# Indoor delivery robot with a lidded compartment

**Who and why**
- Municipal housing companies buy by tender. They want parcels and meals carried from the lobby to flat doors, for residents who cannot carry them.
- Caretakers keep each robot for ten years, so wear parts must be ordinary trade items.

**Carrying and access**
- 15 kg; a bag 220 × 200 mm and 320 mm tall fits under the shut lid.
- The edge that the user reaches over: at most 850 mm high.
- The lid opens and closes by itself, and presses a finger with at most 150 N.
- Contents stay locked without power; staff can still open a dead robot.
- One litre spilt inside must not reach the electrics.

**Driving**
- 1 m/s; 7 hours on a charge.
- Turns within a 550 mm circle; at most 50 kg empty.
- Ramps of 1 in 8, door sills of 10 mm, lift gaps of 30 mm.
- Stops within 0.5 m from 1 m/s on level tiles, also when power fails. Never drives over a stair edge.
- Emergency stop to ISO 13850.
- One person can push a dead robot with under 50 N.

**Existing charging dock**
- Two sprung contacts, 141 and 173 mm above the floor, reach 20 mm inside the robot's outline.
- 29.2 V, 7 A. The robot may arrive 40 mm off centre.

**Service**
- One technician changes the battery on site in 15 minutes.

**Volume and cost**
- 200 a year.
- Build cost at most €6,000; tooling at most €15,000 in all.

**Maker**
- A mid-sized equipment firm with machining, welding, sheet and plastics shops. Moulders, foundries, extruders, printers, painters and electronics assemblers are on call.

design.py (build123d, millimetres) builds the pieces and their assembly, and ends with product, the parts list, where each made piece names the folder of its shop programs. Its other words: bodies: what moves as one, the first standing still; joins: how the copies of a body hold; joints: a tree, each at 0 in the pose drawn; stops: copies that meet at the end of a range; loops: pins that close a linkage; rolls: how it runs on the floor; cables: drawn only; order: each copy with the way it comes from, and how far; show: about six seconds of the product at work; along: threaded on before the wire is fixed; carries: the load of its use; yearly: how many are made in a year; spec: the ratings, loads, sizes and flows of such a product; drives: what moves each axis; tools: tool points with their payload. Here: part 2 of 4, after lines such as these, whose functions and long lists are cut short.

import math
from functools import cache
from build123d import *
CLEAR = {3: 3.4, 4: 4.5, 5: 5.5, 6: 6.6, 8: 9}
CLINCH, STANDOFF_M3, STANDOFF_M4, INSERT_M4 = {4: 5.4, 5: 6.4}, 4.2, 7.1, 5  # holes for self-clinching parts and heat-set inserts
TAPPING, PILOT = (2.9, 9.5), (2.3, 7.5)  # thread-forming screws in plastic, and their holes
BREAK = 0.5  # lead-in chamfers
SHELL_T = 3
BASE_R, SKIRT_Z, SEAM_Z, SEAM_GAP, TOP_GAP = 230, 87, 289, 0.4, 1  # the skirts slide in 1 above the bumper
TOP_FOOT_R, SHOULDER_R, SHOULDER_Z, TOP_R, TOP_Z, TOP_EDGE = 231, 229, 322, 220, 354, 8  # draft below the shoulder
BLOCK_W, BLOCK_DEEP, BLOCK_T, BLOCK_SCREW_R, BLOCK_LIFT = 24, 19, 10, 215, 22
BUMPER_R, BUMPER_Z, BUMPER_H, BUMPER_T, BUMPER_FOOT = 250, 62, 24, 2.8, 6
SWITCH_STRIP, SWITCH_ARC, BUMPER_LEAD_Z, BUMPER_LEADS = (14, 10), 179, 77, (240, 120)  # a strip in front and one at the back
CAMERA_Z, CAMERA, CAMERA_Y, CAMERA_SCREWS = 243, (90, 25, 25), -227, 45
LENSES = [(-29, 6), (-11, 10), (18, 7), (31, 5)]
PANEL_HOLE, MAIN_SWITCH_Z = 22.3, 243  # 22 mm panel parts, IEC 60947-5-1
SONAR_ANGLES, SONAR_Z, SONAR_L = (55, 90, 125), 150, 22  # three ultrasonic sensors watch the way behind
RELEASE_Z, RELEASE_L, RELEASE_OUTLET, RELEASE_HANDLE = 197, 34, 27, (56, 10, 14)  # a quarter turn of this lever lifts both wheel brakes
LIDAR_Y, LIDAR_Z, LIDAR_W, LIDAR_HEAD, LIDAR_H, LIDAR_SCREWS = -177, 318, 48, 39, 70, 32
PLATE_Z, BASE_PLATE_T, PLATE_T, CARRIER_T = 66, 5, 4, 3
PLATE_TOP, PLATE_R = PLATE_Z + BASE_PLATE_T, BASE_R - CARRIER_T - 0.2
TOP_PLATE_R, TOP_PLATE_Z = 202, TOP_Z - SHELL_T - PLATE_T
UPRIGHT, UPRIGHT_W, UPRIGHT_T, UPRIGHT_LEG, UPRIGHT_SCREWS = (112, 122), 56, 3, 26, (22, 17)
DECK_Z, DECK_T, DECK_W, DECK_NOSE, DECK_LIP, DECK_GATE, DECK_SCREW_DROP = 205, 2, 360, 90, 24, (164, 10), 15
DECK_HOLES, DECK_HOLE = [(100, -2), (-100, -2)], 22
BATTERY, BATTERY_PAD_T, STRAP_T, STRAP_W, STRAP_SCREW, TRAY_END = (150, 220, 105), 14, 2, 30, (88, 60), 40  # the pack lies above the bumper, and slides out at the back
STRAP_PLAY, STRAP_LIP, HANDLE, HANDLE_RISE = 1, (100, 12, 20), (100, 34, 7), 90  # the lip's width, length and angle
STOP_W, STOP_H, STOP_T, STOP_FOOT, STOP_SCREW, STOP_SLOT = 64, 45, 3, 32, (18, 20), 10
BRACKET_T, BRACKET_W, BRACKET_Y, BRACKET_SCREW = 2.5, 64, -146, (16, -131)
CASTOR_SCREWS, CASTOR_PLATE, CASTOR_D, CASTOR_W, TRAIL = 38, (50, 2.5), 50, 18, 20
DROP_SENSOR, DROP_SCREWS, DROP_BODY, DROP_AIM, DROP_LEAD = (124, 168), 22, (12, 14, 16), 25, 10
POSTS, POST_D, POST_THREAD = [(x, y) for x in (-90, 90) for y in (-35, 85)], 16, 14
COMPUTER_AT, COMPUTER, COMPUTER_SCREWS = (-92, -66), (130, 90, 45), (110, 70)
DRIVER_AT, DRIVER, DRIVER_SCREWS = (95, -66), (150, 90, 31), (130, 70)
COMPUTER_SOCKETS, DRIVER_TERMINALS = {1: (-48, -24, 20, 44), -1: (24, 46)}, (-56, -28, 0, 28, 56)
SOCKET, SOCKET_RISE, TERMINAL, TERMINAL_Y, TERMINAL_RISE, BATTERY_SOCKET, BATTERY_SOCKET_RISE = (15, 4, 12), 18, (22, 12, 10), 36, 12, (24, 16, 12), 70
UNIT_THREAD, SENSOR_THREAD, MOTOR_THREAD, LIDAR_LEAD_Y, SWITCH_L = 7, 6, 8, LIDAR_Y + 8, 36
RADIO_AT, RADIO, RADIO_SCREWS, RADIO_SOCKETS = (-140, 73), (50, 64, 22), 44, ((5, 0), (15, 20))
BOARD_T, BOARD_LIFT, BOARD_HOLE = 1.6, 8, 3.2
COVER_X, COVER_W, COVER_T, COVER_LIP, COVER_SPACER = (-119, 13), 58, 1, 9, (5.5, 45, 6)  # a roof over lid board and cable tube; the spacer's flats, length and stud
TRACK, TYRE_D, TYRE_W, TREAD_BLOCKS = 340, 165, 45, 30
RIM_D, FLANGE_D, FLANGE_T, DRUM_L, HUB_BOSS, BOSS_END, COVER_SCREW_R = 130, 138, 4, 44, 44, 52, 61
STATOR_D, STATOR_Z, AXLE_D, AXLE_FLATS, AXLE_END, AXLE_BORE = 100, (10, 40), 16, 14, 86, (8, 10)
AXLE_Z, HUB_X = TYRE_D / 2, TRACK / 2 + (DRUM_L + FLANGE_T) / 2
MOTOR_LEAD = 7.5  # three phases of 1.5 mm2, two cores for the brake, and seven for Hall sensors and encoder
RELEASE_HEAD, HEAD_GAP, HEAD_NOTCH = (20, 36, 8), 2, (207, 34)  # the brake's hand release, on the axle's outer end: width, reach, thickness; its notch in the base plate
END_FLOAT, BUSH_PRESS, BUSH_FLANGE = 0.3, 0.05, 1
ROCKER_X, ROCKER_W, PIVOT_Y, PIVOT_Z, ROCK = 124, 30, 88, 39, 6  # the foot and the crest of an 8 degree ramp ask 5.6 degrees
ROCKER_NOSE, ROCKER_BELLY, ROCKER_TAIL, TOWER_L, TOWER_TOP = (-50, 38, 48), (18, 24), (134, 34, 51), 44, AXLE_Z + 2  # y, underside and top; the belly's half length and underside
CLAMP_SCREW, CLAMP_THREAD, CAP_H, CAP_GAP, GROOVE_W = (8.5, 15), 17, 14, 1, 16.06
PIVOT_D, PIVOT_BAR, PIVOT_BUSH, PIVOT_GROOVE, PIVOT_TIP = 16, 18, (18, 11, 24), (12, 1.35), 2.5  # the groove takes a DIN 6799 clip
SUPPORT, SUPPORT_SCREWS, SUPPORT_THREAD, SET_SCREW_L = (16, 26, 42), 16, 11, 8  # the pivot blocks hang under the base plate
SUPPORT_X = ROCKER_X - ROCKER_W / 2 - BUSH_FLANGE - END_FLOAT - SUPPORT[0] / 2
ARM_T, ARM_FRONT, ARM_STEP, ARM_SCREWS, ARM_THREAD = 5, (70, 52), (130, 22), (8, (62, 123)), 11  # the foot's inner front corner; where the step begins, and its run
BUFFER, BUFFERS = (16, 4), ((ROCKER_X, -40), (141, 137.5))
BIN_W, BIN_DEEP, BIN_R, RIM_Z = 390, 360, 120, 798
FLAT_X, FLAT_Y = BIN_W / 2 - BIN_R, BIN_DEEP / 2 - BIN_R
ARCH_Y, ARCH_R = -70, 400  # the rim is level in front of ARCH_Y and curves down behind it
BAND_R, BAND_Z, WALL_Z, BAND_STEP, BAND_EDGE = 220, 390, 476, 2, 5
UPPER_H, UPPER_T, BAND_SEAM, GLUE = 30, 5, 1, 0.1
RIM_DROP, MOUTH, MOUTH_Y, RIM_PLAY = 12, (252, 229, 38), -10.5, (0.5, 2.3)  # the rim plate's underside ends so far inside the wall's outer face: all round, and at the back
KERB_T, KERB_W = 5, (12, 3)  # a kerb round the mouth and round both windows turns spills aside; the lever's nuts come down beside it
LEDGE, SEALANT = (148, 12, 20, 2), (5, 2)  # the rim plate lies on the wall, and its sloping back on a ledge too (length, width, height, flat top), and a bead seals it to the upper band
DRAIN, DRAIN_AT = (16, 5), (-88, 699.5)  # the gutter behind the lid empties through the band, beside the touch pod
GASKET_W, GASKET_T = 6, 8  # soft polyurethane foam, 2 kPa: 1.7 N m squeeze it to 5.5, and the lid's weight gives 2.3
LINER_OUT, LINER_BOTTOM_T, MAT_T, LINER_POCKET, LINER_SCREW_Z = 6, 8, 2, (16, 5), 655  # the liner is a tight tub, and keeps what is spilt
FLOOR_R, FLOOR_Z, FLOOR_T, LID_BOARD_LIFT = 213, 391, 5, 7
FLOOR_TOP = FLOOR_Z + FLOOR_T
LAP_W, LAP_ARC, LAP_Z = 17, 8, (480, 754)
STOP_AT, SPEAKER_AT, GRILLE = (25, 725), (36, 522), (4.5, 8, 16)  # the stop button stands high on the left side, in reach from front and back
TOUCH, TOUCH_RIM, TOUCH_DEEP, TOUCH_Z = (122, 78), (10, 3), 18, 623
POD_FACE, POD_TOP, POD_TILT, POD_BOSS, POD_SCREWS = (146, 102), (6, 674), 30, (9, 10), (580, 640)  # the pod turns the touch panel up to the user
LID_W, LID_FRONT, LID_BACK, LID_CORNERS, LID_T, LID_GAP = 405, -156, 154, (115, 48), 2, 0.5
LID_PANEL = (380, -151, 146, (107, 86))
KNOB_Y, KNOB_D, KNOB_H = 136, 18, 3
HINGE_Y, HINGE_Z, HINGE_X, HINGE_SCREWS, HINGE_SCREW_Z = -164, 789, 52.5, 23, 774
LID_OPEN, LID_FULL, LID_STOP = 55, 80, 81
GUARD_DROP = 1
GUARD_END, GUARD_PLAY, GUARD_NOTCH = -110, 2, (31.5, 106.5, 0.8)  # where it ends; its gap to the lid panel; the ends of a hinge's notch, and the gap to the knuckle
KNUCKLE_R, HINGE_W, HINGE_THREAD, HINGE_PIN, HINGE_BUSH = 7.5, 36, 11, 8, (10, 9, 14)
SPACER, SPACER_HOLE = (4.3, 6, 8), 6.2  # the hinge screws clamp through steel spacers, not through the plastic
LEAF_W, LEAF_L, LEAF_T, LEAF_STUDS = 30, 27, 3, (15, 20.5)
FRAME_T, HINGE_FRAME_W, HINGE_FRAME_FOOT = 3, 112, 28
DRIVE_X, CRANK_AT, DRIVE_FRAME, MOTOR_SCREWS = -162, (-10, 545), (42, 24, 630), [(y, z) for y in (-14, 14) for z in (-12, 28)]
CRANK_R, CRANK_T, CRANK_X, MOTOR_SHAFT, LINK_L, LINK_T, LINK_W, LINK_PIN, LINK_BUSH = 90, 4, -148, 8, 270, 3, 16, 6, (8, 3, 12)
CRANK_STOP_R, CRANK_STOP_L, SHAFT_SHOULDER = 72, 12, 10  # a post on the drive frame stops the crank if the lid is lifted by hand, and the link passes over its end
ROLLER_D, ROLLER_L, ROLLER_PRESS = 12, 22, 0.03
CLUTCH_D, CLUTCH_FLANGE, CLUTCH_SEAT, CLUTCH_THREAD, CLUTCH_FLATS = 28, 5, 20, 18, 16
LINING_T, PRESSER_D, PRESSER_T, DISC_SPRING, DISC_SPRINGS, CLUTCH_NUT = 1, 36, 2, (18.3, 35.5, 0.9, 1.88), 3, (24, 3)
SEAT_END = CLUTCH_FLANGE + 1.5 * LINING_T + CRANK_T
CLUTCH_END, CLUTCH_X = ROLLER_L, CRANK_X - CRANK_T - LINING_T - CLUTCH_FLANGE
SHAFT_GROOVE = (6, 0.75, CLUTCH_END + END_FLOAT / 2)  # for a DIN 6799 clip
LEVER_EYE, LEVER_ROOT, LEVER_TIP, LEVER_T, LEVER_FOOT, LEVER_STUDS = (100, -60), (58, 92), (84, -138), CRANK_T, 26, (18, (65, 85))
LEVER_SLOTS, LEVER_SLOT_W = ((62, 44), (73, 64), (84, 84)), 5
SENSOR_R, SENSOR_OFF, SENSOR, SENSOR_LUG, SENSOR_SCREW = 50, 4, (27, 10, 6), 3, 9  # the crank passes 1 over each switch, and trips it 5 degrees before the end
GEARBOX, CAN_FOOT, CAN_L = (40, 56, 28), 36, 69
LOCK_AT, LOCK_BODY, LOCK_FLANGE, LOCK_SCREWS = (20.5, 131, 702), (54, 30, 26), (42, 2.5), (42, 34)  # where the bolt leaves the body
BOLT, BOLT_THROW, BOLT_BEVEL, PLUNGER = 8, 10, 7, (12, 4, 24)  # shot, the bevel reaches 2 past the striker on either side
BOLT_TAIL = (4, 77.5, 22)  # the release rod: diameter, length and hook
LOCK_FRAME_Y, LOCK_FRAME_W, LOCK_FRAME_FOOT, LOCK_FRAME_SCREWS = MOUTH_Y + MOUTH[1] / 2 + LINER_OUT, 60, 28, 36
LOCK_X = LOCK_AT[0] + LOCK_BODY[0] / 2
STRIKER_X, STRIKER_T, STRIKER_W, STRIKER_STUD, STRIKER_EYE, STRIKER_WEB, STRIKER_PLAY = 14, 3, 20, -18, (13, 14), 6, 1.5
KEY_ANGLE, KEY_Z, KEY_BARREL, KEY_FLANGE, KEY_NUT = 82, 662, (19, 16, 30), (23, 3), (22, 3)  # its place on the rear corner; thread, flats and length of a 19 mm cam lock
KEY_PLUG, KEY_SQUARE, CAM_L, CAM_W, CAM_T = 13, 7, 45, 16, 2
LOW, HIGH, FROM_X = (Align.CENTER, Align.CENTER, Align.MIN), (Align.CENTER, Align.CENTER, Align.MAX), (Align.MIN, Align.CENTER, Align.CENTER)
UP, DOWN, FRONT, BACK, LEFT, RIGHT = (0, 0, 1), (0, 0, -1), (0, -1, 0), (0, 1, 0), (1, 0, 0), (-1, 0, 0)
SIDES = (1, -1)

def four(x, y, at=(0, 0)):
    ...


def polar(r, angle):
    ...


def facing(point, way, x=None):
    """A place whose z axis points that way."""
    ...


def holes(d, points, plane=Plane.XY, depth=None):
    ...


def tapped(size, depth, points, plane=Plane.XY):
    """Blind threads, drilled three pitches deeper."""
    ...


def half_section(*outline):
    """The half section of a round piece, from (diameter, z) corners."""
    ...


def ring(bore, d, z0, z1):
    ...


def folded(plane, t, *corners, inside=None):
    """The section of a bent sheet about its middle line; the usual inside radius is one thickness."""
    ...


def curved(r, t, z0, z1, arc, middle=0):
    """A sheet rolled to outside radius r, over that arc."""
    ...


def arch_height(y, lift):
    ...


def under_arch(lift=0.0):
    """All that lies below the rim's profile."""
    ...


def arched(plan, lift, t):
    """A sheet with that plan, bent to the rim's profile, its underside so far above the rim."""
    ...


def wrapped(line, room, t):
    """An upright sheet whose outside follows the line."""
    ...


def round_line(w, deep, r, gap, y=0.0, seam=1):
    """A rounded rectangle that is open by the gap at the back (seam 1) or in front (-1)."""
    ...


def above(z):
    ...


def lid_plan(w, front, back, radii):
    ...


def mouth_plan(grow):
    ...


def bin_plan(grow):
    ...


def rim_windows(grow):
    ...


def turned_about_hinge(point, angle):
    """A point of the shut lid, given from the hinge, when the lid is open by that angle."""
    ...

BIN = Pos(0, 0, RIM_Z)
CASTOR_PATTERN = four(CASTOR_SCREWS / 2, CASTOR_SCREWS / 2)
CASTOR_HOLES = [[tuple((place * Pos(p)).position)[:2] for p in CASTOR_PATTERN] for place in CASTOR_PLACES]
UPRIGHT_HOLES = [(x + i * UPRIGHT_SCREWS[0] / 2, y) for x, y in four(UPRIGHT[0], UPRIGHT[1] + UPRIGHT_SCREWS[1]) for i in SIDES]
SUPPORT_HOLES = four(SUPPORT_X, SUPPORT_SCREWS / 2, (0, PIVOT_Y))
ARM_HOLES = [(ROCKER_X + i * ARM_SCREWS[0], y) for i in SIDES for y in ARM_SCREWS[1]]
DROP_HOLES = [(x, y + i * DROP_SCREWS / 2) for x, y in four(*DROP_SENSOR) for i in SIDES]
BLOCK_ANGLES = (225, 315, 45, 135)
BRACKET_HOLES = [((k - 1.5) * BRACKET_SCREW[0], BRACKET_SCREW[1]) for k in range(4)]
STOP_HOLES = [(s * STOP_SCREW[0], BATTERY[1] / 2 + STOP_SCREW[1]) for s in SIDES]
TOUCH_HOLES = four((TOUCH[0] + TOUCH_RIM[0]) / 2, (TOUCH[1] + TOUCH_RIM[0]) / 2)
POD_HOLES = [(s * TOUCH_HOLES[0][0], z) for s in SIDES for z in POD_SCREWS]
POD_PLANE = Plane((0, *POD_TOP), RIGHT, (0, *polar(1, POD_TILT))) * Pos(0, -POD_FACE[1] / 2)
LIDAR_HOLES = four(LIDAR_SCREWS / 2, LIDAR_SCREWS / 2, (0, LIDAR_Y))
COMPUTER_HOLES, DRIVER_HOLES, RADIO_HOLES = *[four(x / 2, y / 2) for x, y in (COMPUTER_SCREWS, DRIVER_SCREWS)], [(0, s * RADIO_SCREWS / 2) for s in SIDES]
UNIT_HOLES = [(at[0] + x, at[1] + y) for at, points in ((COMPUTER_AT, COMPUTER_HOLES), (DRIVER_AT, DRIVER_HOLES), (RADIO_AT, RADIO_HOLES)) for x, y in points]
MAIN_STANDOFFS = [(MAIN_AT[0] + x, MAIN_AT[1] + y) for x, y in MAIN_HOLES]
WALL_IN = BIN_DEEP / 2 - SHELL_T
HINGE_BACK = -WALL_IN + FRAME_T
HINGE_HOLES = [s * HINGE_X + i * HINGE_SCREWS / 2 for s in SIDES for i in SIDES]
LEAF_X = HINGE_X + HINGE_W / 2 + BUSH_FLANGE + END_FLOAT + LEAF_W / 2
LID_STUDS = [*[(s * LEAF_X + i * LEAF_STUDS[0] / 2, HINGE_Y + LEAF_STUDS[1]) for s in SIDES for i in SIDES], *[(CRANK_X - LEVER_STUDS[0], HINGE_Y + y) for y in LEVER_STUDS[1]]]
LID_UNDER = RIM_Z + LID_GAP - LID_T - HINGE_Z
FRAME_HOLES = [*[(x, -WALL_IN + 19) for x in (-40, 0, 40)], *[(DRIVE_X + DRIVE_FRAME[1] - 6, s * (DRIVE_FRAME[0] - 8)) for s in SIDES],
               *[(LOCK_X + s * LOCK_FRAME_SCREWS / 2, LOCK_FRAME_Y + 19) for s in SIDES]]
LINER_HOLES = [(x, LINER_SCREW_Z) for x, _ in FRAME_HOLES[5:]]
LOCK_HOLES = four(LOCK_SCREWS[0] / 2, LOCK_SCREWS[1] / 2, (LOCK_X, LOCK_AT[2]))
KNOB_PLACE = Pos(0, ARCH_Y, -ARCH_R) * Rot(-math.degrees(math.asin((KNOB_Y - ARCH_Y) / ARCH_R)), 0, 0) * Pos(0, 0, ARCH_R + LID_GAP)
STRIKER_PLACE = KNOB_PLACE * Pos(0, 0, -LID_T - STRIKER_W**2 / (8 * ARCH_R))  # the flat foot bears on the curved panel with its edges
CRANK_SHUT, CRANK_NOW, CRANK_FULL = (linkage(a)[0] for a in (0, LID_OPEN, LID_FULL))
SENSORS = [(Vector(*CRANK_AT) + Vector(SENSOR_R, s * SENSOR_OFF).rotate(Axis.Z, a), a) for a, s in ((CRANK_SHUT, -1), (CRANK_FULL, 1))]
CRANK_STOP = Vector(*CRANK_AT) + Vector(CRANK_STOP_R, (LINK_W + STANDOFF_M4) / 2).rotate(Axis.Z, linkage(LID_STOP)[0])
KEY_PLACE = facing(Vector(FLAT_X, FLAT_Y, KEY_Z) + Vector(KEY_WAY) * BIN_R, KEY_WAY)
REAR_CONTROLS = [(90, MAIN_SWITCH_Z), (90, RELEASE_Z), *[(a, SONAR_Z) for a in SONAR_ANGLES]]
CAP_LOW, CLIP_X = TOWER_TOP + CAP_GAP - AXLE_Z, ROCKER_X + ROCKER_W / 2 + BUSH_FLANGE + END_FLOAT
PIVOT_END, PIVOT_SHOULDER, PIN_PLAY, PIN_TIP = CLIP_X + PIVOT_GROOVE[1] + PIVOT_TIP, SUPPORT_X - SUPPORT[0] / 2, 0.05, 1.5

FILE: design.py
def under_rim_plate():
    """All that lies below the wall's top, which follows the rim plate's edge round the rear corners."""
    (side, back), lift = RIM_PLAY, -RIM_DROP - SHELL_T
    corner = [(FLAT_Y + BIN_R * s, arch_height(FLAT_Y + (BIN_R - side * c - back * s) * s, lift)) for c, s in (polar(1, a) for a in (0, 30, 90))]
    with BuildPart() as room:
        with BuildSketch(Plane.YZ):
            with BuildLine():
                RadiusArc((ARCH_Y, lift), corner[0], ARCH_R + lift)
                ThreePointArc(*corner)
                Polyline(corner[2], (BUMPER_R, corner[2][1]), (BUMPER_R, -RIM_Z), (-BUMPER_R, -RIM_Z), (-BUMPER_R, lift), (ARCH_Y, lift))
            make_face()
        extrude(amount=BUMPER_R, both=True)
    return room.part


def make_bin_wall():
    x, y = FLAT_X, FLAT_Y
    with BuildLine() as line:
        for (cx, cy), start in zip(((x, -y), (x, y), (-x, y), (-x, -y)), (-90, 0, 90, 180)):
            CenterArc((cx, cy), BIN_R, start, 90)
        for a, b in (((BIN_W / 2, -y), (BIN_W / 2, y)), ((x, BIN_DEEP / 2), (-x, BIN_DEEP / 2)), ((-BIN_W / 2, y), (-BIN_W / 2, -y))):
            Line(a, b)
    back = Plane((0, BIN_DEEP / 2, -RIM_Z), LEFT, FRONT)
    with BuildPart() as wall:
        add(wrapped(line.wire(), under_rim_plate() & above(WALL_Z), SHELL_T))
        with BuildSketch(back):  # the controls at the back
            with Locations((0, TOUCH_Z)):
                RectangleRounded(*TOUCH, 2)
            with Locations(*POD_HOLES):
                Circle(CLEAR[3] / 2)
            with Locations(SPEAKER_AT):
                Circle(GRILLE[0] / 2)
                for r, count in ((GRILLE[1], 6), (GRILLE[2], 12)):
                    with PolarLocations(r, count):
                        Circle(GRILLE[0] / 2)
        extrude(amount=2 * SHELL_T, both=True, mode=Mode.SUBTRACT)
        holes(PANEL_HOLE, [STOP_AT], Plane((BIN_W / 2, 0, -RIM_Z), BACK, LEFT), 2 * SHELL_T)
        with BuildSketch(Plane(BIN.inverse() * KEY_PLACE)):  # the flats keep the key lock from turning
            Circle(KEY_BARREL[0] / 2 + 0.2)
            Rectangle(2 * KEY_BARREL[0], KEY_BARREL[1] + 0.4, mode=Mode.INTERSECT)
        extrude(amount=2 * SHELL_T, both=True, mode=Mode.SUBTRACT)
    return wall.part


def make_touch_pod():
    top, wall = Vector(*POD_TOP), Plane((0, 0, 0), LEFT, FRONT)
    chin = top + Vector(*polar(POD_FACE[1], POD_TILT - 90))
    with BuildPart() as pod:
        with BuildSketch(Plane.YZ):
            Polygon((0, top.Y), (0, chin.Y - chin.X * math.tan(math.radians(POD_TILT))), chin, top, align=None)
        extrude(amount=POD_FACE[0] / 2, both=True)
        offset(amount=-SHELL_T, openings=pod.faces().sort_by(Axis.Y)[0], kind=Kind.INTERSECTION)
        for plane, points in ((POD_PLANE, TOUCH_HOLES), (wall, POD_HOLES)):
            with Locations(plane), Locations(*points):
                Cylinder(POD_BOSS[0] / 2, POD_BOSS[1], align=HIGH)
            holes(PILOT[0], points, plane, PILOT[1])
        with BuildSketch(POD_PLANE):
            RectangleRounded(*TOUCH, 2)
        extrude(amount=-TOUCH_DEEP, mode=Mode.SUBTRACT)
        split(bisect_by=wall, keep=Keep.BOTTOM)
    return pod.part


def make_front_panel():
    with BuildPart() as panel:
        with BuildSketch():
            Rectangle(2 * (FLAT_X - SEAM_GAP), RIM_Z - RIM_DROP - SHELL_T - WALL_Z, align=(Align.CENTER, Align.MIN))
        extrude(amount=SHELL_T)
        holes(SPACER_HOLE, [(x, HINGE_SCREW_Z - WALL_Z) for x in HINGE_HOLES])
    return panel.part


def make_lap_strip():
    r, half = BIN_R - SHELL_T, (LAP_Z[1] - LAP_Z[0]) / 2
    with BuildPart() as lap:
        Box(LAP_W, SHELL_T, 2 * half, align=(Align.MAX, Align.MIN, Align.CENTER))
        add(Pos(0, r, 0) * curved(r, SHELL_T, -half, half, LAP_ARC, LAP_ARC / 2 - 90))
    return lap.part


def band_room():
    return under_arch() - Pos(0, 0, -UPPER_H) * under_arch()


def make_upper_band():
    """It is open at the back, so that it springs round the wall; the hinge spacers set its place, and sealant fills the seam."""
    grow = GLUE + UPPER_T
    with BuildPart() as drain:
        with BuildSketch(Plane((DRAIN_AT[0], 0, DRAIN_AT[1] - RIM_Z), RIGHT, BACK)):
            SlotOverall(*DRAIN)
        extrude(amount=BUMPER_R)
    with BuildPart() as band:
        add(wrapped(round_line(BIN_W + 2 * grow, BIN_DEEP + 2 * grow, BIN_R + grow, BAND_SEAM), band_room() - drain.part, UPPER_T))
        holes(SPACER_HOLE, [(x, HINGE_SCREW_Z - RIM_Z) for x in HINGE_HOLES], Plane.XZ.offset(BIN_DEEP / 2), 2 * UPPER_T)
    return band.part


def make_liner_wall():
    line = round_line(MOUTH[0] + 2 * LINER_OUT, MOUTH[1] + 2 * LINER_OUT, MOUTH[2] + LINER_OUT, 0.2, MOUTH_Y, -1)
    with BuildPart() as liner:
        add(wrapped(line, under_arch(-RIM_DROP - SHELL_T - GLUE) & above(FLOOR_TOP), SHELL_T))
        holes(CLEAR[4], LINER_HOLES, Plane((0, LOCK_FRAME_Y - SHELL_T, -RIM_Z), LEFT, FRONT), 2 * SHELL_T)
    return liner.part


def make_liner_bottom():
    with BuildPart() as bottom:
        extrude(mouth_plan(LINER_OUT - SHELL_T - GLUE), LINER_BOTTOM_T)
        with Locations(*POSTS):  # blind pockets over the heads of the post screws, which place the liner
            Cylinder(LINER_POCKET[0] / 2, LINER_POCKET[1], align=LOW, mode=Mode.SUBTRACT)
    return bottom.part


def make_liner_mat():
    with BuildPart() as mat:
        extrude(mouth_plan(-1), MAT_T)
    return mat.part


def make_rim_plate():
    play, back = RIM_PLAY
    with BuildSketch() as plan:
        with Locations((0, (play - back) / 2)):
            RectangleRounded(BIN_W - 2 * play, BIN_DEEP - play - back, BIN_R)
        add(mouth_plan(0), mode=Mode.SUBTRACT)
        add(rim_windows(0), mode=Mode.SUBTRACT)
        with Locations(*[(s * (LEAF_X + HINGE_X - 4) / 2, HINGE_Y - 10) for s in SIDES]):
            RectangleRounded(HINGE_W + LEAF_W + 16, 40, 3, mode=Mode.SUBTRACT)
    with BuildPart() as rim:
        add(arched(plan.sketch, -RIM_DROP - SHELL_T, SHELL_T))
    return rim.part


def make_rim_kerb():
    with BuildSketch() as plan:
        add(mouth_plan(KERB_W[0]))
        add(rim_windows(KERB_W[1]))
        add(mouth_plan(0), mode=Mode.SUBTRACT)
        add(rim_windows(0), mode=Mode.SUBTRACT)
    with BuildPart() as kerb:
        add(arched(plan.sketch, -RIM_DROP, KERB_T))
    return kerb.part


def make_rim_ledge():
    (length, width, height, land), back, lift = LEDGE, WALL_IN - GLUE, -RIM_DROP - SHELL_T
    with BuildPart() as ledge:
        with BuildSketch(Plane.YZ):
            with Locations((back, arch_height(back - width + land, lift))):
                Rectangle(width, height, align=Align.MAX)
            with Locations((ARCH_Y, -ARCH_R)):
                Circle(ARCH_R + lift, mode=Mode.INTERSECT)
        extrude(amount=length / 2, both=True)
    return ledge.part


def make_rim_sealant():
    with BuildPart() as bead:
        with BuildSketch():
            add(bin_plan(GLUE))
            add(bin_plan(GLUE - SEALANT[0]), mode=Mode.SUBTRACT)
            with Locations((0, GUARD_END)):
                Rectangle(2 * BIN_W, BIN_DEEP, align=(Align.CENTER, Align.MIN), mode=Mode.INTERSECT)
        extrude(amount=-ARCH_R)
        add(under_arch(SEALANT[1] - RIM_DROP), mode=Mode.INTERSECT)
        add(under_arch(-RIM_DROP), mode=Mode.SUBTRACT)
    return bead.part


def make_hinge_guard(t=RIM_DROP - GUARD_DROP):
    (width, front, back, radii), (start, end, gap), block_end = LID_PANEL, GUARD_NOTCH, HINGE_X + HINGE_W / 2 + BREAK
    with BuildPart() as guard:
        with BuildSketch(Plane.XY.offset(-RIM_DROP)):
            add(bin_plan(-SEAM_GAP))
            add(lid_plan(width + 2 * GUARD_PLAY, front - GUARD_PLAY, back, [r + GUARD_PLAY for r in radii]), mode=Mode.SUBTRACT)
            with Locations((0, GUARD_END)):
                Rectangle(2 * BIN_W, BIN_DEEP, align=(Align.CENTER, Align.MAX), mode=Mode.INTERSECT)
            for x, y in ((block_end, HINGE_BACK - SEAM_GAP), (end, HINGE_Y - KNUCKLE_R - gap)):
                with Locations(*[(s * (start + x) / 2, y) for s in SIDES]):
                    Rectangle(x - start, LEAF_L + KNUCKLE_R, align=(Align.CENTER, Align.MIN), mode=Mode.SUBTRACT)
        extrude(amount=t)
    return guard.part


def make_gasket():
    with BuildPart() as gasket:
        add(arched(mouth_plan(GASKET_W + 2) - mouth_plan(2), KERB_T - RIM_DROP, GASKET_T))
    return gasket.part


def make_hinge_frame():
    t, top = FRAME_T, RIM_Z - RIM_DROP - SHELL_T - 1 - FLOOR_TOP
    with BuildPart() as frame:
        extrude(folded(Plane.YZ, t, (HINGE_FRAME_FOOT, t / 2), (t / 2, t / 2), (t / 2, top)), HINGE_FRAME_W / 2, both=True)
        with BuildSketch(Plane.XZ), Locations((0, top)):
            RectangleRounded(2 * HINGE_X + HINGE_W + 3, 24, 3, align=(Align.CENTER, Align.MAX))
        extrude(amount=-t)
        holes(CLEAR[4], [(x, y + WALL_IN) for x, y in FRAME_HOLES[:3]], depth=2 * t)
        holes(CLEAR[4], [(x, HINGE_SCREW_Z - FLOOR_TOP) for x in HINGE_HOLES], Plane.XZ)
        holes(60, [(0, z) for z in (80, 190, 300)], Plane.XZ)
    return frame.part


def make_drive_frame():
    t, (half, foot, top) = FRAME_T, DRIVE_FRAME
    wall = Plane((0, 0, -FLOOR_TOP), BACK, LEFT)
    with BuildPart() as frame:
        extrude(folded(Plane.XZ, t, (foot, t / 2), (t / 2, t / 2), (t / 2, top - FLOOR_TOP)), half, both=True)
        holes(CLEAR[4], [(x - DRIVE_X, y) for x, y in FRAME_HOLES[3:5]], depth=2 * t)
        holes(CLEAR[4], [(CRANK_AT[0] + y, CRANK_AT[1] + z) for y, z in MOTOR_SCREWS], wall)
        holes(MOTOR_SHAFT + 6.4, [CRANK_AT], wall)
        holes(STANDOFF_M4, [CRANK_STOP], wall)
        holes(3, [p + Vector(*polar(s * SENSOR_SCREW, a)) for p, a in SENSORS for s in SIDES], wall)
    return frame.part


def make_lock_frame():
    t, top = FRAME_T, LOCK_AT[2] + LOCK_FLANGE[0] / 2 + 1 - FLOOR_TOP
    wall = Plane((-LOCK_X, 0, -FLOOR_TOP), LEFT, FRONT)
    with BuildPart() as frame:
        extrude(folded(Plane.YZ, t, (LOCK_FRAME_FOOT, t / 2), (t / 2, t / 2), (t / 2, top)), LOCK_FRAME_W / 2, both=True)
        holes(CLEAR[4], [(x - LOCK_X, y - LOCK_FRAME_Y) for x, y in FRAME_HOLES[5:]], depth=2 * t)
        holes(4, LINER_HOLES, wall)
        holes(3, LOCK_HOLES, wall)
    return frame.part


def make_release_cam():
    with BuildPart() as cam:
        with BuildSketch():
            SlotCenterPoint(((CAM_L - CAM_W / 2) / 2, 0), (0, 0), CAM_W)
            Rectangle(KEY_SQUARE + 0.2, KEY_SQUARE + 0.2, mode=Mode.SUBTRACT)
        extrude(amount=CAM_T)
    return cam.part


# ---- Lid
def make_lid_skin():
    with BuildPart() as skin:
        add(arched(lid_plan(LID_W, LID_FRONT, LID_BACK, LID_CORNERS), LID_GAP, LID_T))
        holes(CLEAR[8], [(0, 0)], KNOB_PLACE, 10)
    return skin.part


def make_lid_panel():
    with BuildPart() as panel:
        add(arched(lid_plan(*LID_PANEL), LID_GAP - LID_T, LID_T))
        holes(CLEAR[4], [(0, 0)], KNOB_PLACE, 10)
        holes(4, LID_STUDS, depth=10)  # flush studs M4
        holes(4, [(STRIKER_STUD, 0)], KNOB_PLACE, 10)
    return panel.part


KNOB_OUTLINE = [(8, 0), (8, LID_T), (KNOB_D, LID_T), (KNOB_D, LID_T + KNOB_H - 1.5), (KNOB_D - 3, LID_T + KNOB_H)]


def make_lid_knob():
    with BuildPart() as knob:
        revolve(half_section((4, 0), *KNOB_OUTLINE, (4, LID_T + KNOB_H)), Axis.Z)
    return knob.part


def make_hinge_block():
    back, low, top = HINGE_BACK - HINGE_Y, HINGE_SCREW_Z - HINGE_Z, RIM_Z - GUARD_DROP - HINGE_Z  # flush with the hinge guard
    with BuildPart() as block:
        with BuildSketch(Plane.YZ) as profile:
            Polygon((back, low - 8), (KNUCKLE_R, low - 8), (KNUCKLE_R, top), (back, top), align=None)
            fillet(profile.vertices().group_by(Axis.Y)[-1].sort_by(Axis.X)[-1], KNUCKLE_R)
        extrude(amount=HINGE_W / 2, both=True)
        holes(HINGE_PIN, [(0, 0)], Plane.YZ)
        tapped(4, HINGE_THREAD, [(s * HINGE_SCREWS / 2, low) for s in SIDES], Plane.XZ.offset(-back))
    return block.part


def make_hinge_leaf():
    with BuildPart() as leaf:
        with BuildSketch(Plane.YZ) as profile:
            Circle(KNUCKLE_R)
            with Locations((0, LID_UNDER)):
                Rectangle(LEAF_L, LEAF_T, align=(Align.MIN, Align.MAX))
            fillet(profile.vertices().sort_by_distance((KNUCKLE_R, LID_UNDER - LEAF_T))[0], 6.5)
        extrude(amount=LEAF_W / 2, both=True)
        holes(HINGE_BUSH[0], [(0, 0)], Plane.YZ)
        holes(CLEAR[4], [(s * LEAF_STUDS[0] / 2, LEAF_STUDS[1]) for s in SIDES])
    return leaf.part


def make_lid_lever():
    """The slotted blade under the lid's right corner: the link lifts the lid by it."""
    t, (y0, y1), neck = LEVER_T, LEVER_ROOT, LID_UNDER - 16
    with BuildPart() as lever:
        section = folded(Plane.XZ.offset(-y0), t, (-LEVER_FOOT, LID_UNDER - t / 2), (-t / 2, LID_UNDER - t / 2), (-t / 2, neck))
        extrude(section, y1 - y0, dir=BACK)
        with BuildSketch(Plane.YZ) as blade:
            Polygon((y0, neck), (y0 - 8, LEVER_EYE[1] - 10), LEVER_TIP, (LEVER_EYE[0] + 12, LEVER_EYE[1]), (y1, neck), align=None)
            fillet(blade.vertices().filter_by(lambda v: v.Y < neck - 1), 8)
            for y, length in LEVER_SLOTS:
                with Locations((y, -22 - length / 2)):
                    SlotOverall(length, LEVER_SLOT_W, rotation=90, mode=Mode.SUBTRACT)
        extrude(amount=t, dir=RIGHT)
        holes(LINK_PIN, [LEVER_EYE], Plane.YZ)
        holes(CLEAR[4], [(-LEVER_STUDS[0], y) for y in LEVER_STUDS[1]])
    return lever.part


def make_striker():
    t, half, neck = STRIKER_T, STRIKER_W / 2, -3 * STRIKER_T
    y, low = LOCK_AT[1], LOCK_AT[2] - BOLT / 2 - STRIKER_PLAY - RIM_Z
    side = STRIKER_EYE[0] / 2 + STRIKER_WEB
    tip, eye = ([tuple((STRIKER_PLACE.inverse() * Pos(0, *p)).position)[1:] for p in points] for points in (
        [(y - side, low + STRIKER_EYE[1]), (y - side, low - STRIKER_WEB), (y + side, low - STRIKER_WEB), (y + side, low + STRIKER_EYE[1])],
        [(y + i * STRIKER_EYE[0] / 2, low + j * STRIKER_EYE[1]) for i, j in ((-1, 1), (-1, 0), (1, 0), (1, 1))]))
    with BuildPart() as striker:
        extrude(folded(Plane.XZ, t, (STRIKER_STUD - 8, -t / 2), (STRIKER_X, -t / 2), (STRIKER_X, neck)), half, both=True)
        with BuildSketch(Plane.YZ.offset(STRIKER_X)) as blade:
            Polygon((-half, neck), *tip, (half, neck), align=None)
            fillet(blade.vertices().filter_by(lambda v: v.Y < neck - 1), 4)
            with BuildSketch(mode=Mode.SUBTRACT) as window:
                Polygon(*eye, align=None)
                fillet(window.vertices(), 1.5)
        extrude(amount=t / 2, both=True)
        holes(CLEAR[4], [(0, 0), (STRIKER_STUD, 0)], depth=2 * t)
    return striker.part


CLUTCH_OUTLINE = [(CLUTCH_D - 1, 0), (CLUTCH_D, BREAK), (CLUTCH_D, CLUTCH_FLANGE), (CLUTCH_SEAT - PIN_PLAY, CLUTCH_FLANGE), (CLUTCH_SEAT - PIN_PLAY, SEAT_END), (CLUTCH_THREAD, SEAT_END),
                  (CLUTCH_THREAD, CLUTCH_END - BREAK), (CLUTCH_THREAD - 1, CLUTCH_END)]
CLUTCH_THREAD_L = CLUTCH_END - SEAT_END - 2


def make_clutch_hub():
    with BuildPart() as hub:
        revolve(half_section((ROLLER_D, 0), *CLUTCH_OUTLINE, (ROLLER_D, CLUTCH_END)), Axis.Z)
        with Locations(*[(s * (CLUTCH_FLATS / 2 + 1), 0, SEAT_END) for s in SIDES]):
            Box(2, CLUTCH_THREAD, CLUTCH_END, align=LOW, mode=Mode.SUBTRACT)
    return hub.part


def make_clutch_plate():
    with BuildPart() as plate:
        Cylinder(PRESSER_D / 2, PRESSER_T, align=LOW)
        with BuildSketch():  # keyed to the hub's flats
            Circle(CLUTCH_THREAD / 2 + 0.2)
            Rectangle(CLUTCH_FLATS + 0.4, CLUTCH_D, mode=Mode.INTERSECT)
        extrude(amount=PRESSER_T, mode=Mode.SUBTRACT)
    return plate.part


def make_crank():
    with BuildPart() as crank:
        with BuildSketch():
            SlotCenterPoint((CRANK_R / 2, 0), (CRANK_R, 0), LINK_W)
            Circle(CLUTCH_D / 2 + 1)
        extrude(amount=CRANK_T)
        holes(CLUTCH_SEAT, [(0, 0)])
        holes(LINK_PIN, [(CRANK_R, 0)])
    return crank.part


def make_link():
    with BuildPart() as link:
        with BuildSketch():
            SlotCenterPoint((LINK_L / 2, 0), (LINK_L, 0), LINK_W)
        extrude(amount=LINK_T)
        holes(LINK_BUSH[0], [(0, 0), (LINK_L, 0)])
    return link.part


# ---- Standard parts
BUTTON_HEADS, CAP_HEADS, KEYS = {3: (5.7, 1.65), 4: (7.6, 2.2), 5: (9.5, 2.75), 8: (14, 4.4)}, {6: (10, 6)}, {2.9: 2, 3: 2, 4: 2.5, 5: 3, 6: 5, 8: 5}


@cache
def make_screw(standard, d, length):
    tip = [(0.76 * d, -length), (d, 0.12 * d - length)]
    if standard == "TAPPING":
        top, tip = 2.4, [(0.2 * d, -length), (d, 0.8 * d - length)]
        outline = [(d, 0), (5.5, 0), (5.5, 1.4), (3.6, top)]
    elif standard == "ISO4026":
        top, outline = 0, [(d, 0)]
    elif standard == "ISO7380":
        head, top = BUTTON_HEADS[d]
        outline = [(d, 0), (head, 0), (head, 0.15 * top), (0.8 * head, 0.65 * top), (0.5 * head, top)]
    elif standard == "ISO4762":
        head, top = CAP_HEADS[d]
        outline = [(d, 0), (head, 0), (head, 0.9 * top), (0.9 * head, top)]
    else:
        top, outline = 0, [(d, -0.62 * d), (2.24 * d, 0)]
    with BuildPart() as screw:
        revolve(half_section((0, -length), *tip, *outline, (0, top)), Axis.Z)
        with BuildSketch(Plane.XY.offset(top)):
            RegularPolygon((d / 2 if standard == "ISO4026" else KEYS[d]) / 2, 6, major_radius=False)
        extrude(amount=-0.35 * d, mode=Mode.SUBTRACT)
    return screw.part


@cache
def make_turned(*outline):
    with BuildPart() as round_part:
        revolve(half_section(*outline), Axis.Z)
    return round_part.part


def make_sleeve(bore, d, z0, z1):
    return make_turned((bore, z0), (d, z0), (d, z1), (bore, z1))


def make_bush(bore, d, length, flange):
    bore, d, end = bore + 0.03, d + BUSH_PRESS, BUSH_FLANGE + length
    return make_turned((bore, BREAK), (bore + 1, 0), (flange, 0), (flange, BUSH_FLANGE), (d, BUSH_FLANGE), (d, end - 0.3), (d - 0.4, end), (bore + 0.6, end), (bore, end - 0.3))


@cache
def make_nut(d, across, high):
    with BuildPart() as nut:
        with BuildSketch():
            RegularPolygon(across / 2, 6, major_radius=False)
            Circle(d / 2, mode=Mode.SUBTRACT)
        extrude(amount=high)
    return nut.part


@cache
def make_clip(groove):
    d, t = {5: (11, 0.7), 6: (12, 0.7), 12: (23, 1.3)}[groove]
    with BuildPart() as clip:
        with BuildSketch():
            Circle(d / 2)
            Circle(groove / 2, mode=Mode.SUBTRACT)
            Rectangle(d, 0.85 * groove, align=(Align.MIN, Align.CENTER), mode=Mode.SUBTRACT)
        extrude(amount=t)
    return clip.part

def make_cover_spacer():
    across, length, stud = COVER_SPACER
    with BuildPart() as spacer:
        with BuildSketch():
            RegularPolygon(across / 2, 6, major_radius=False)
        extrude(amount=length)
        Cylinder(3 / 2, stud, align=HIGH)
        tapped(3, UNIT_THREAD, [(0, 0)], Plane.XY.offset(length))
    return spacer.part


def make_clinch_nut(d):
    body = {4: 7.9, 5: 8.7}[d]
    return make_turned((d, -0.9), (CLINCH[d], -0.9), (CLINCH[d], 0), (body, 0), (body, 2), (d, 2))


def make_disc_spring():
    bore, d, t, high = DISC_SPRING
    return make_turned((d, 0), (d, t), (bore + 2, high), (bore, high), (bore, high - t), (d - 2, 0))


BARREL, BARREL_AT, TAG_T = (3.1, 5, 8), (8, 2.5), 0.8


def make_ring_terminal():
    with BuildPart() as terminal:
        with BuildSketch():
            Circle(4)
            Rectangle(BARREL_AT[0] + 1, BARREL[1] - 1, align=(Align.MIN, Align.CENTER))
            Circle(2.15, mode=Mode.SUBTRACT)
        extrude(amount=TAG_T)
        with BuildSketch(Plane.YZ.offset(BARREL_AT[0])), Locations((0, BARREL_AT[1])):
            Circle(BARREL[1] / 2)
            Circle(BARREL[0] / 2, mode=Mode.SUBTRACT)
        extrude(amount=BARREL[2])
    return terminal.part


CLIP_RISE, CLIP_BORE = 6, 8


def make_cable_clip():
    with BuildPart() as clip:
        Box(14, 14, 1.5, align=LOW)
        with BuildSketch(Plane.YZ), Locations((0, CLIP_RISE)):
            Circle(CLIP_BORE / 2 + 1)
            Circle(CLIP_BORE / 2, mode=Mode.SUBTRACT)
        extrude(amount=2, both=True)
    return clip.part


def make_buffer():
    return make_turned((0, 0), (BUFFER[0], 0), (0.84 * BUFFER[0], -BUFFER[1]), (0, -BUFFER[1]))


# ---- Bought units
COVER_FACE, AXLE_SHOULDER = DRUM_L + FLANGE_T, HUB_X - ROCKER_X - ROCKER_W / 2 - 0.2


def make_hub_drum():
    with BuildPart() as drum:
        revolve(half_section((0, 0), (FLANGE_D - 2, 0), (FLANGE_D, 1), (FLANGE_D, FLANGE_T), (RIM_D, FLANGE_T), (RIM_D, DRUM_L), (FLANGE_D, DRUM_L), (FLANGE_D, COVER_FACE - 1),
                             (FLANGE_D - 2, COVER_FACE), (HUB_BOSS, COVER_FACE), (HUB_BOSS - 6, BOSS_END), (0, BOSS_END)), Axis.Z)
        with Locations((0, 0, COVER_FACE)), PolarLocations(COVER_SCREW_R, 6):
            Cylinder(3.5, 1, align=LOW)  # heads of the cover's screws
        revolve(ring(0, STATOR_D + 1, STATOR_Z[0] - 0.05, STATOR_Z[1] + 0.05), Axis.Z, mode=Mode.SUBTRACT)
        holes(AXLE_D + 1.05, [(0, 0)])
    return drum.part


def make_hub_axle():
    """The fixed part of the hub: axle, stator, encoder, and the brake with its release head."""
    width, reach, thick = RELEASE_HEAD
    with BuildPart() as axle:
        with BuildSketch(Plane.XY.offset(-HEAD_GAP)):
            SlotCenterPoint((reach / 2, 0), (0, 0), width)
        extrude(amount=-thick)
        revolve(half_section((0, -HEAD_GAP), (AXLE_D + 1, -HEAD_GAP), (AXLE_D + 1, STATOR_Z[0]), (STATOR_D, STATOR_Z[0]), (STATOR_D, STATOR_Z[1]), (AXLE_D + 1, STATOR_Z[1]), (AXLE_D + 1, BOSS_END + 1), (AXLE_D, BOSS_END + 2),
                             (AXLE_D, AXLE_END - BREAK), (AXLE_D - 1, AXLE_END), (0, AXLE_END)), Axis.Z)
        with Locations(*[(s * (AXLE_FLATS / 2 + 2), 0, AXLE_SHOULDER) for s in SIDES]):
            Box(4, AXLE_D, AXLE_END, align=LOW, mode=Mode.SUBTRACT)
        holes(AXLE_BORE[0], [(0, 0)], Plane.XY.offset(AXLE_END), AXLE_BORE[1])
    return axle.part


def make_tyre():
    middle, r, edge = COVER_FACE / 2, TYRE_D / 2, FLANGE_D / 2 + 0.5
    with BuildPart() as tyre:
        with BuildSketch(Plane.XZ) as section:
            with Locations((edge, middle)):
                Rectangle(r - edge, TYRE_W, align=(Align.MIN, Align.CENTER))
            fillet(section.vertices().group_by(Axis.X)[-1], 10)
            with Locations((RIM_D / 2, middle)):
                Rectangle(edge - RIM_D / 2, DRUM_L - FLANGE_T, align=(Align.MIN, Align.CENTER))
            with Locations((r, middle - 6), (r, middle + 6)):
                Rectangle(4, 2.5, mode=Mode.SUBTRACT)
        revolve(axis=Axis.Z)
        with Locations((0, 0, middle - 18), (0, 0, middle + 18)), PolarLocations(r, TREAD_BLOCKS):
            Box(7, 3.5, 14, mode=Mode.SUBTRACT)
    return tyre.part


def make_grommet():
    bore, flange = MOTOR_LEAD, DECK_HOLE + 5  # it grips the motor lead
    return make_turned((bore, 1.5), (flange, 1.5), (flange, 0), (DECK_HOLE, 0), (DECK_HOLE, -DECK_T), (DECK_HOLE + 1.5, -DECK_T), (DECK_HOLE - 1, -DECK_T - 2), (bore, -DECK_T - 2))


def make_speaker():
    return make_turned((0, -20), (24, -20), (24, -10), (45, -3), (45, 0), (40, 0), (12, -6), (0, -5))


CASTOR_DROP = CASTOR_D / 2 - PLATE_Z


def make_castor_plate():
    with BuildPart() as plate:
        with BuildSketch():
            RectangleRounded(CASTOR_PLATE[0], CASTOR_PLATE[0], 5)
        extrude(amount=-CASTOR_PLATE[1])
        revolve(half_section((0, -1), (34, -1), (34, -6), (10, -6), (10, -10.1), (18, -10.1), (18, -12), (0, -12)), Axis.Z)
        holes(CLEAR[5], CASTOR_PATTERN)
    return plate.part


def make_castor_fork():
    with BuildPart() as fork:
        with BuildSketch(Plane.YZ) as leg:
            Polygon((-13, -8), (TRAIL - 5, CASTOR_DROP - 8), (TRAIL + 10, CASTOR_DROP - 6), (TRAIL + 4, -22), (13, -8), align=None)
            fillet(leg.vertices().filter_by(lambda v: v.Y < -9), 5)
        extrude(amount=CASTOR_W / 2 + 2.2, both=True)
        Box(CASTOR_W + 0.4, 100, 200, mode=Mode.SUBTRACT)
        revolve(ring(10.1, 37, -10, -6.05), Axis.Z)
        with BuildSketch(Plane.YZ), Locations((TRAIL, CASTOR_DROP)):
            Circle(3)
        extrude(amount=CASTOR_W / 2 + 2, both=True)
        with BuildSketch(*[Plane.YZ.offset(x) for x in (CASTOR_W / 2 + 2.2, -CASTOR_W / 2 - 5.2)]), Locations((TRAIL, CASTOR_DROP)):
            RegularPolygon(5, 6)
        extrude(amount=3)
    return fork.part


def make_castor_wheel():
    with BuildPart() as wheel:
        revolve(ring(6.1, CASTOR_D, -CASTOR_W / 2, CASTOR_W / 2), Axis.Z)
        fillet(wheel.edges().filter_by(GeomType.CIRCLE).group_by(SortBy.RADIUS)[-1], 4)
    return wheel.part


def make_drop_sensor():
    """It hangs under the base plate, and looks toward +y."""
    w, long, high = DROP_BODY
    brow, way = Vector(long / 2, -4), Vector(*polar(1, -90 - DROP_AIM))
    chin = brow + way * ((high + brow.Y) / -way.Y)
    with BuildPart() as sensor:
        Box(w, DROP_SCREWS + 8, 2, align=HIGH)
        with BuildSketch(Plane.YZ):
            Polygon((-long / 2, 0), (-long / 2, -high), chin, brow, (long / 2, 0), align=None)
        extrude(amount=w / 2, both=True)
        with Locations(facing((0, *tuple((brow + chin) / 2)[:2]), (0, *polar(1, -DROP_AIM)))):
            Cylinder(4, 0.5, align=LOW)
        holes(CLEAR[3], [(0, s * DROP_SCREWS / 2) for s in SIDES])
    return sensor.part


def make_battery():
    with BuildPart() as pack:
        Box(*BATTERY, align=LOW)
        fillet(pack.edges().filter_by(Axis.Z), 6)
        with Locations((0, BATTERY[1] / 2, BATTERY_SOCKET_RISE)):
            Box(*BATTERY_SOCKET)  # XT60 socket
        with BuildSketch(Plane.XY.offset(HANDLE_RISE)), Locations((0, BATTERY[1] / 2)):  # pull handle
            RectangleRounded(HANDLE[0], 2 * HANDLE[1], 2 * HANDLE[2])
            RectangleRounded(HANDLE[0] - 2 * HANDLE[2], 2 * (HANDLE[1] - HANDLE[2]), HANDLE[2], mode=Mode.SUBTRACT)
        extrude(amount=HANDLE[2] / 2, both=True)
    return pack.part


def make_computer():
    w, deep, h = COMPUTER
    with BuildPart() as computer:
        Box(w, deep, h - 10, align=LOW)
        with GridLocations(12, 0, 11, 1):
            Box(3, deep, h, align=LOW)
        with Locations(*[(x, s * deep / 2, SOCKET_RISE) for s in SIDES for x in COMPUTER_SOCKETS[s]]):
            Box(*SOCKET)  # sockets: supply, bus and radio at the back, camera and lidar in front
        tapped(4, UNIT_THREAD, [(y, x) for x, y in COMPUTER_HOLES], Plane.YX)
    return computer.part


def make_servo_driver():
    w, deep, h = DRIVER
    with BuildPart() as driver:
        Box(w, deep, TERMINAL_RISE, align=LOW)
        with Locations((0, -8, 0)):
            Box(w - 8, deep - 24, h, align=LOW)
        with Locations(*[(x, TERMINAL_Y, TERMINAL_RISE) for x in DRIVER_TERMINALS]):
            Box(*TERMINAL, align=LOW)  # plug-in terminals
        tapped(4, UNIT_THREAD, [(y, x) for x, y in DRIVER_HOLES], Plane.YX)
    return driver.part


def make_radio():
    with BuildPart() as radio:
        Box(*RADIO, align=LOW)
        with Locations((-14, -20, 0), (-14, 20, 0)):
            Cylinder(4, 105, align=LOW)  # aerials
        with Locations(*[(x, y, RADIO[2]) for x, y in RADIO_SOCKETS]):
            Box(SOCKET[0], SOCKET[2], SOCKET[1])  # sockets: network, supply
        tapped(4, UNIT_THREAD, [(y, x) for x, y in RADIO_HOLES], Plane.YX)
    return radio.part


def make_lidar():
    with BuildPart() as lidar:
        with BuildSketch():
            RectangleRounded(LIDAR_W, LIDAR_W, 2)
        extrude(amount=TOP_Z - LIDAR_Z)
        Cylinder(LIDAR_HEAD / 2, LIDAR_H, align=LOW)
        fillet(lidar.edges().sort_by(Axis.Z)[-1], 2)
        tapped(3, SENSOR_THREAD, four(LIDAR_SCREWS / 2, LIDAR_SCREWS / 2), Plane.YX)
    return lidar.part


def make_depth_camera():
    with BuildPart() as camera:
        with BuildSketch(Plane.XZ):
            SlotOverall(*CAMERA[:2])
        extrude(amount=-CAMERA[2])
        for x, d in LENSES:
            with Locations(facing((x, 0, 0), FRONT)):
                Cylinder(d / 2, 0.5, align=LOW)
        holes(3, [(s * CAMERA_SCREWS / 2, 0) for s in SIDES], Plane.XZ.offset(-CAMERA[2]), SENSOR_THREAD)
    return camera.part


def make_touch_panel():
    with BuildPart() as panel:
        with BuildSketch():
            RectangleRounded(TOUCH[0] + 2 * TOUCH_RIM[0], TOUCH[1] + 2 * TOUCH_RIM[0], 5)
        extrude(amount=TOUCH_RIM[1])
        holes(CLEAR[3], TOUCH_HOLES)
        with BuildSketch():
            RectangleRounded(TOUCH[0] - 1, TOUCH[1] - 1, 2)
        extrude(amount=-TOUCH_DEEP)
        with Locations((0, 0, TOUCH_RIM[1])):
            Box(108, 65, 1, mode=Mode.SUBTRACT)
    return panel.part


def make_stop_button():
    return make_turned((0, -34), (20, -34), (20, -14), (22, -14), (22, 0), (29, 0), (29, 7), (18, 7), (18, 13), (40, 13), (40, 19), (30, 24), (0, 25))


def make_main_switch():
    with BuildPart() as switch:
        revolve(half_section(*panel_body(SWITCH_L), (30, 0), (28, 4), (0, 4)), Axis.Z)
        Box(24, 6, 12, align=LOW)
    return switch.part


def panel_body(length):
    """The threaded neck and the body of a 22 mm panel part, as (diameter, z) corners."""
    return (0, -length), (20, -length), (20, -14), (22, -14), (22, 0)


def make_sonar():
    return make_turned(*panel_body(SONAR_L), (28, 0), (26, 3), (16, 3), (16, 2.5), (0, 2.5))


def make_release_lever():
    length, width, height = RELEASE_HANDLE
    with BuildPart() as lever:
        revolve(half_section(*panel_body(RELEASE_L), (32, 0), (30, 4), (0, 4)), Axis.Z)
        with BuildSketch(Plane.XY.offset(4)):
            SlotOverall(length, width, rotation=90)
        extrude(amount=height - 4)
    return lever.part


def make_key_lock():
    (d, flats, length), (flange, proud) = KEY_BARREL, KEY_FLANGE
    with BuildPart() as lock:
        with BuildSketch():
            Circle(d / 2)
            Rectangle(2 * d, flats, mode=Mode.INTERSECT)
        extrude(amount=-length)
        revolve(half_section((0, 0), (flange, 0), (flange - 4, proud), (0, proud)), Axis.Z)
        holes(KEY_PLUG + 0.1, [(0, 0)])
        holes(KEY_PLUG + 2.1, [(0, 0)], Plane.XY.offset(proud), proud)
    return lock.part


CAM_SEAT = -KEY_BARREL[2] - END_FLOAT


def make_key_plug():
    proud, end = KEY_FLANGE[1], CAM_SEAT - CAM_T + 0.2
    with BuildPart() as plug:
        revolve(half_section((0, CAM_SEAT), (KEY_PLUG, CAM_SEAT), (KEY_PLUG, 0.05), (KEY_PLUG + 2, 0.05), (KEY_PLUG + 2, proud), (0, proud)), Axis.Z)
        Box(KEY_SQUARE, KEY_SQUARE, -end, align=HIGH)
        with Locations((0, 0, proud)):
            Box(8, 2, 4, align=HIGH, mode=Mode.SUBTRACT)  # keyway
        tapped(4, MOTOR_THREAD, [(0, 0)], Plane.YX.offset(-end))
    return plug.part


def make_lid_motor():
    with BuildPart() as motor:
        with BuildSketch(), Locations((0, CAN_FOOT - GEARBOX[1] / 2)):
            RectangleRounded(*GEARBOX[:2], 4)
        extrude(amount=-GEARBOX[2])
        Cylinder(7, 2, align=LOW)
        with Locations(facing((0, CAN_FOOT, -GEARBOX[2] / 2), BACK)):
            Cylinder(13.8, CAN_L - 12, align=LOW)
            Cylinder(12, CAN_L, align=LOW)  # Hall encoder
        holes(MOTOR_SHAFT + 0.04, [(0, 0)], depth=24)
        tapped(4, MOTOR_THREAD, MOTOR_SCREWS)
    return motor.part


def make_lid_motor_shaft():
    (groove, slit, at), hub, d = SHAFT_GROOVE, CLUTCH_X - DRIVE_X, MOTOR_SHAFT - 0.01
    end = hub + at + slit + PIN_TIP
    with BuildPart() as shaft:
        revolve(half_section((0, -23.9), (d, -23.9), (d, end - BREAK), (d - 2 * BREAK, end), (0, end)), Axis.Z)
        revolve(ring(0, SHAFT_SHOULDER, 2.1, hub - END_FLOAT / 2), Axis.Z)
        revolve(ring(groove, MOTOR_SHAFT, hub + at, hub + at + slit), Axis.Z, mode=Mode.SUBTRACT)
    return shaft.part


def make_lid_lock():
    """Its origin is where the bolt leaves it; the flange faces -y."""
    (long, deep, high), back = LOCK_BODY, LOCK_FRAME_Y + FRAME_T - LOCK_AT[1]
    with BuildPart() as lock:
        with Locations((0, back, 0)):
            Box(long, deep, high, align=(Align.MIN, Align.MIN, Align.CENTER))
            Box(long, LOCK_FLANGE[1], LOCK_FLANGE[0], align=(Align.MIN, Align.MIN, Align.CENTER))
        Box(PLUNGER[2], BOLT + 0.2, BOLT + 0.2, align=FROM_X, mode=Mode.SUBTRACT)
        with Locations((PLUNGER[2] - BOLT_THROW, 0, 0)):
            Box(PLUNGER[1] + BOLT_THROW, PLUNGER[0] + 0.2, PLUNGER[0] + 0.2, align=FROM_X, mode=Mode.SUBTRACT)
        holes(BOLT_TAIL[0] + 0.2, [(0, 0)], Plane.YZ)
        holes(CLEAR[3], LOCK_HOLES, Plane((-LOCK_AT[0], back, -LOCK_AT[2]), LEFT, FRONT), LOCK_FLANGE[1])
    return lock.part


def make_lock_bolt():
    with BuildPart() as bolt:
        Box(PLUNGER[2], BOLT, BOLT, align=FROM_X)
        chamfer(bolt.edges().filter_by(Axis.Y).group_by(Axis.X)[0].sort_by(Axis.Z)[-1], BOLT_BEVEL)  # the striker pushes it back if the lid is shut by hand
        with Locations((PLUNGER[2], 0, 0)):
            Box(PLUNGER[1], PLUNGER[0], PLUNGER[0], align=FROM_X)
        d, length, hook = BOLT_TAIL
        with BuildLine() as rod:
            FilletPolyline((PLUNGER[2], 0), (length, 0), (length, hook), radius=1.5 * d)
        with BuildSketch(Plane.YZ.offset(PLUNGER[2])):
            Circle(d / 2)
        sweep(path=rod.wire())
    return bolt.part


def make_limit_switch():
    with BuildPart() as switch:
        Box(*SENSOR[:2], SENSOR_LUG, align=LOW)
        Box(SENSOR[1], *SENSOR[1:], align=LOW)
        holes(BOARD_HOLE, [(s * SENSOR_SCREW, 0) for s in SIDES])
    return switch.part


HINGE = Pos(0, HINGE_Y, HINGE_Z) * Rot(LID_OPEN, 0, 0)
LID = HINGE * Pos(0, -HINGE_Y, RIM_Z - HINGE_Z)
HUBS = [facing((s * HUB_X, 0, AXLE_Z), (-s, 0, 0)) for s in SIDES]
CRANK_EYE, LEVER_AT = Vector(*CRANK_AT) + Vector(*polar(CRANK_R, CRANK_NOW)), turned_about_hinge(LEVER_EYE, LID_OPEN)
BUSH_X = CRANK_X + END_FLOAT / 2
PIN_X = BUSH_X + BUSH_FLANGE + LINK_T + END_FLOAT
BATTERY_Z = PLATE_TOP + STRAP_T + BATTERY_PAD_T


def across(x, at, angle=0):
    """A place in an upright plane at x, its z axis along +x."""
    return facing((x, *tuple(at)[:2]), LEFT, BACK) * Rot(0, 0, angle)


def at_level(points, z, way=UP):
    return [facing((x, y, z), way) for x, y in points]


def on_skirt(angle, z, r=BASE_R):
    return facing((*polar(r, angle), z), (*polar(1, angle), 0))


def on_back(at, inside=0):
    return facing((at[0], BIN_DEEP / 2 - inside, at[1]), BACK, LEFT)


PANEL_PLACES = [across(BIN_W / 2, STOP_AT), *[on_skirt(*at) for at in REAR_CONTROLS]]
COVER_Z, CAM_PLACE = FLOOR_TOP + LID_BOARD_LIFT + BOARD_T + COVER_SPACER[1], KEY_PLACE * Pos(0, 0, CAM_SEAT - CAM_T) * Rot(0, 0, -90)
SUPPORTS = [Pos(s * SUPPORT_X, PIVOT_Y, PIVOT_Z) for s in SIDES]
CLUTCH, TOUCH_PLACE, BLOCK_PLACES = across(CLUTCH_X, CRANK_AT, CRANK_NOW), Pos(0, BIN_DEEP / 2) * Location(POD_PLANE), [polar(BLOCK_SCREW_R, a) for a in BLOCK_ANGLES]
NUT_H, WASHER_M4 = 3.2, (4.3, 12, 1)  # ISO 4032 M4; ISO 7093
TAG_Y = SHELL_T - BASE_R + NUT_H
RISER_X, RISER_Y, DOCK_X, DRIVE_CLIP_Y, PANEL_LEAD_X, WALL_IN_X = 100, UPRIGHT[1] + UPRIGHT_T, 12, 28, -50, BIN_W / 2 - SHELL_T
CLIPS = [*[(f"Upright-{n}", (x, y, 135), (0, math.copysign(1, y), 0), UP) for n, (x, y) in enumerate(four(RISER_X, RISER_Y), 1)],  # what it sticks to, where, its face and the cable's way
         ("Base plate-1", (*polar(204, BUMPER_LEADS[1]), PLATE_TOP), UP, (*polar(1, BUMPER_LEADS[1]), 0)), ("Deck-1", (DOCK_X, -UPRIGHT[1], DECK_Z - 14), FRONT, UP),
         *[("Drive frame-1", (DRIVE_X, DRIVE_CLIP_Y, z), RIGHT, UP) for z in (485, 600)], ("Bin wall-1", (PANEL_LEAD_X, WALL_IN, 520), FRONT, UP),
         ("Base plate-1", (*polar(204, BUMPER_LEADS[0]), PLATE_TOP), UP, (*polar(1, BUMPER_LEADS[0]), 0)), ("Bin wall-1", (WALL_IN_X, STOP_AT[0], 620), RIGHT, UP),
         ("Lock frame-1", (LOCK_X, LOCK_FRAME_Y + FRAME_T, 600), BACK, UP)]
SCREWS = {  # standard, thread, length and places; the metric ones have a nylon locking patch (DIN 267-28), as liquid thread lock would crack the ABS
    "Castor screw": ("ISO7380", 5, 8, at_level(sum(CASTOR_HOLES, []), PLATE_Z - CASTOR_PLATE[1], DOWN)),
    "Drop sensor screw": ("ISO7380", 3, 6, at_level(DROP_HOLES, PLATE_Z - 2, DOWN)),
    "Support screw": ("ISO7380", 5, 14, at_level(SUPPORT_HOLES, PLATE_TOP)),
    "Set screw": ("ISO4026", 5, SET_SCREW_L, [place * facing((0, 0, -(PIVOT_D - PIN_PLAY) / 2 - SET_SCREW_L), DOWN) for place in SUPPORTS]),
    "Arm screw": ("ISO7380", 5, 14, at_level([(s * x, y) for s in SIDES for x, y in ARM_HOLES], ROCKER_TAIL[2] + ARM_T)),
    "Clamp screw": ("ISO4762", 6, 30, at_level([p for s in SIDES for p in four(*CLAMP_SCREW, (s * ROCKER_X, 0))], AXLE_Z + CAP_LOW + CAP_H)),
    "Strap screw": ("ISO7380", 5, 10, at_level(four(*STRAP_SCREW), PLATE_TOP + 2 * STRAP_T)),
    "Stop screw": ("ISO7380", 5, 8, at_level(STOP_HOLES, PLATE_TOP + STOP_T)),
    "Upright screw": ("ISO7380", 5, 10, at_level(UPRIGHT_HOLES, PLATE_Z, DOWN)),
    "Top plate screw": ("ISO10642", 5, 10, at_level(UPRIGHT_HOLES, TOP_PLATE_Z + PLATE_T)),
    "Deck screw": ("ISO7380", 4, 8, [facing((x, y, DECK_Z - DECK_SCREW_DROP), (0, math.copysign(1, y), 0)) for x, y in four(UPRIGHT[0], UPRIGHT[1] + UPRIGHT_T)]),
    "Unit screw": ("ISO7380", 4, 8, at_level(UNIT_HOLES, DECK_Z - DECK_T, DOWN)),
    "Main board screw": ("ISO7380", 3, 6, at_level(MAIN_STANDOFFS, DECK_Z + BOARD_LIFT + BOARD_T)),
    "Bracket screw": ("ISO7380", 3, 6, at_level(BRACKET_HOLES, TOP_PLATE_Z - BRACKET_T, DOWN)),
    "Lidar screw": ("ISO7380", 3, 6, at_level(LIDAR_HOLES, LIDAR_Z - BRACKET_T, DOWN)),
    "Camera screw": ("ISO7380", 3, 6, [facing((s * CAMERA_SCREWS / 2, CAMERA_Y + CAMERA[2] + BRACKET_T, CAMERA_Z), BACK) for s in SIDES]),
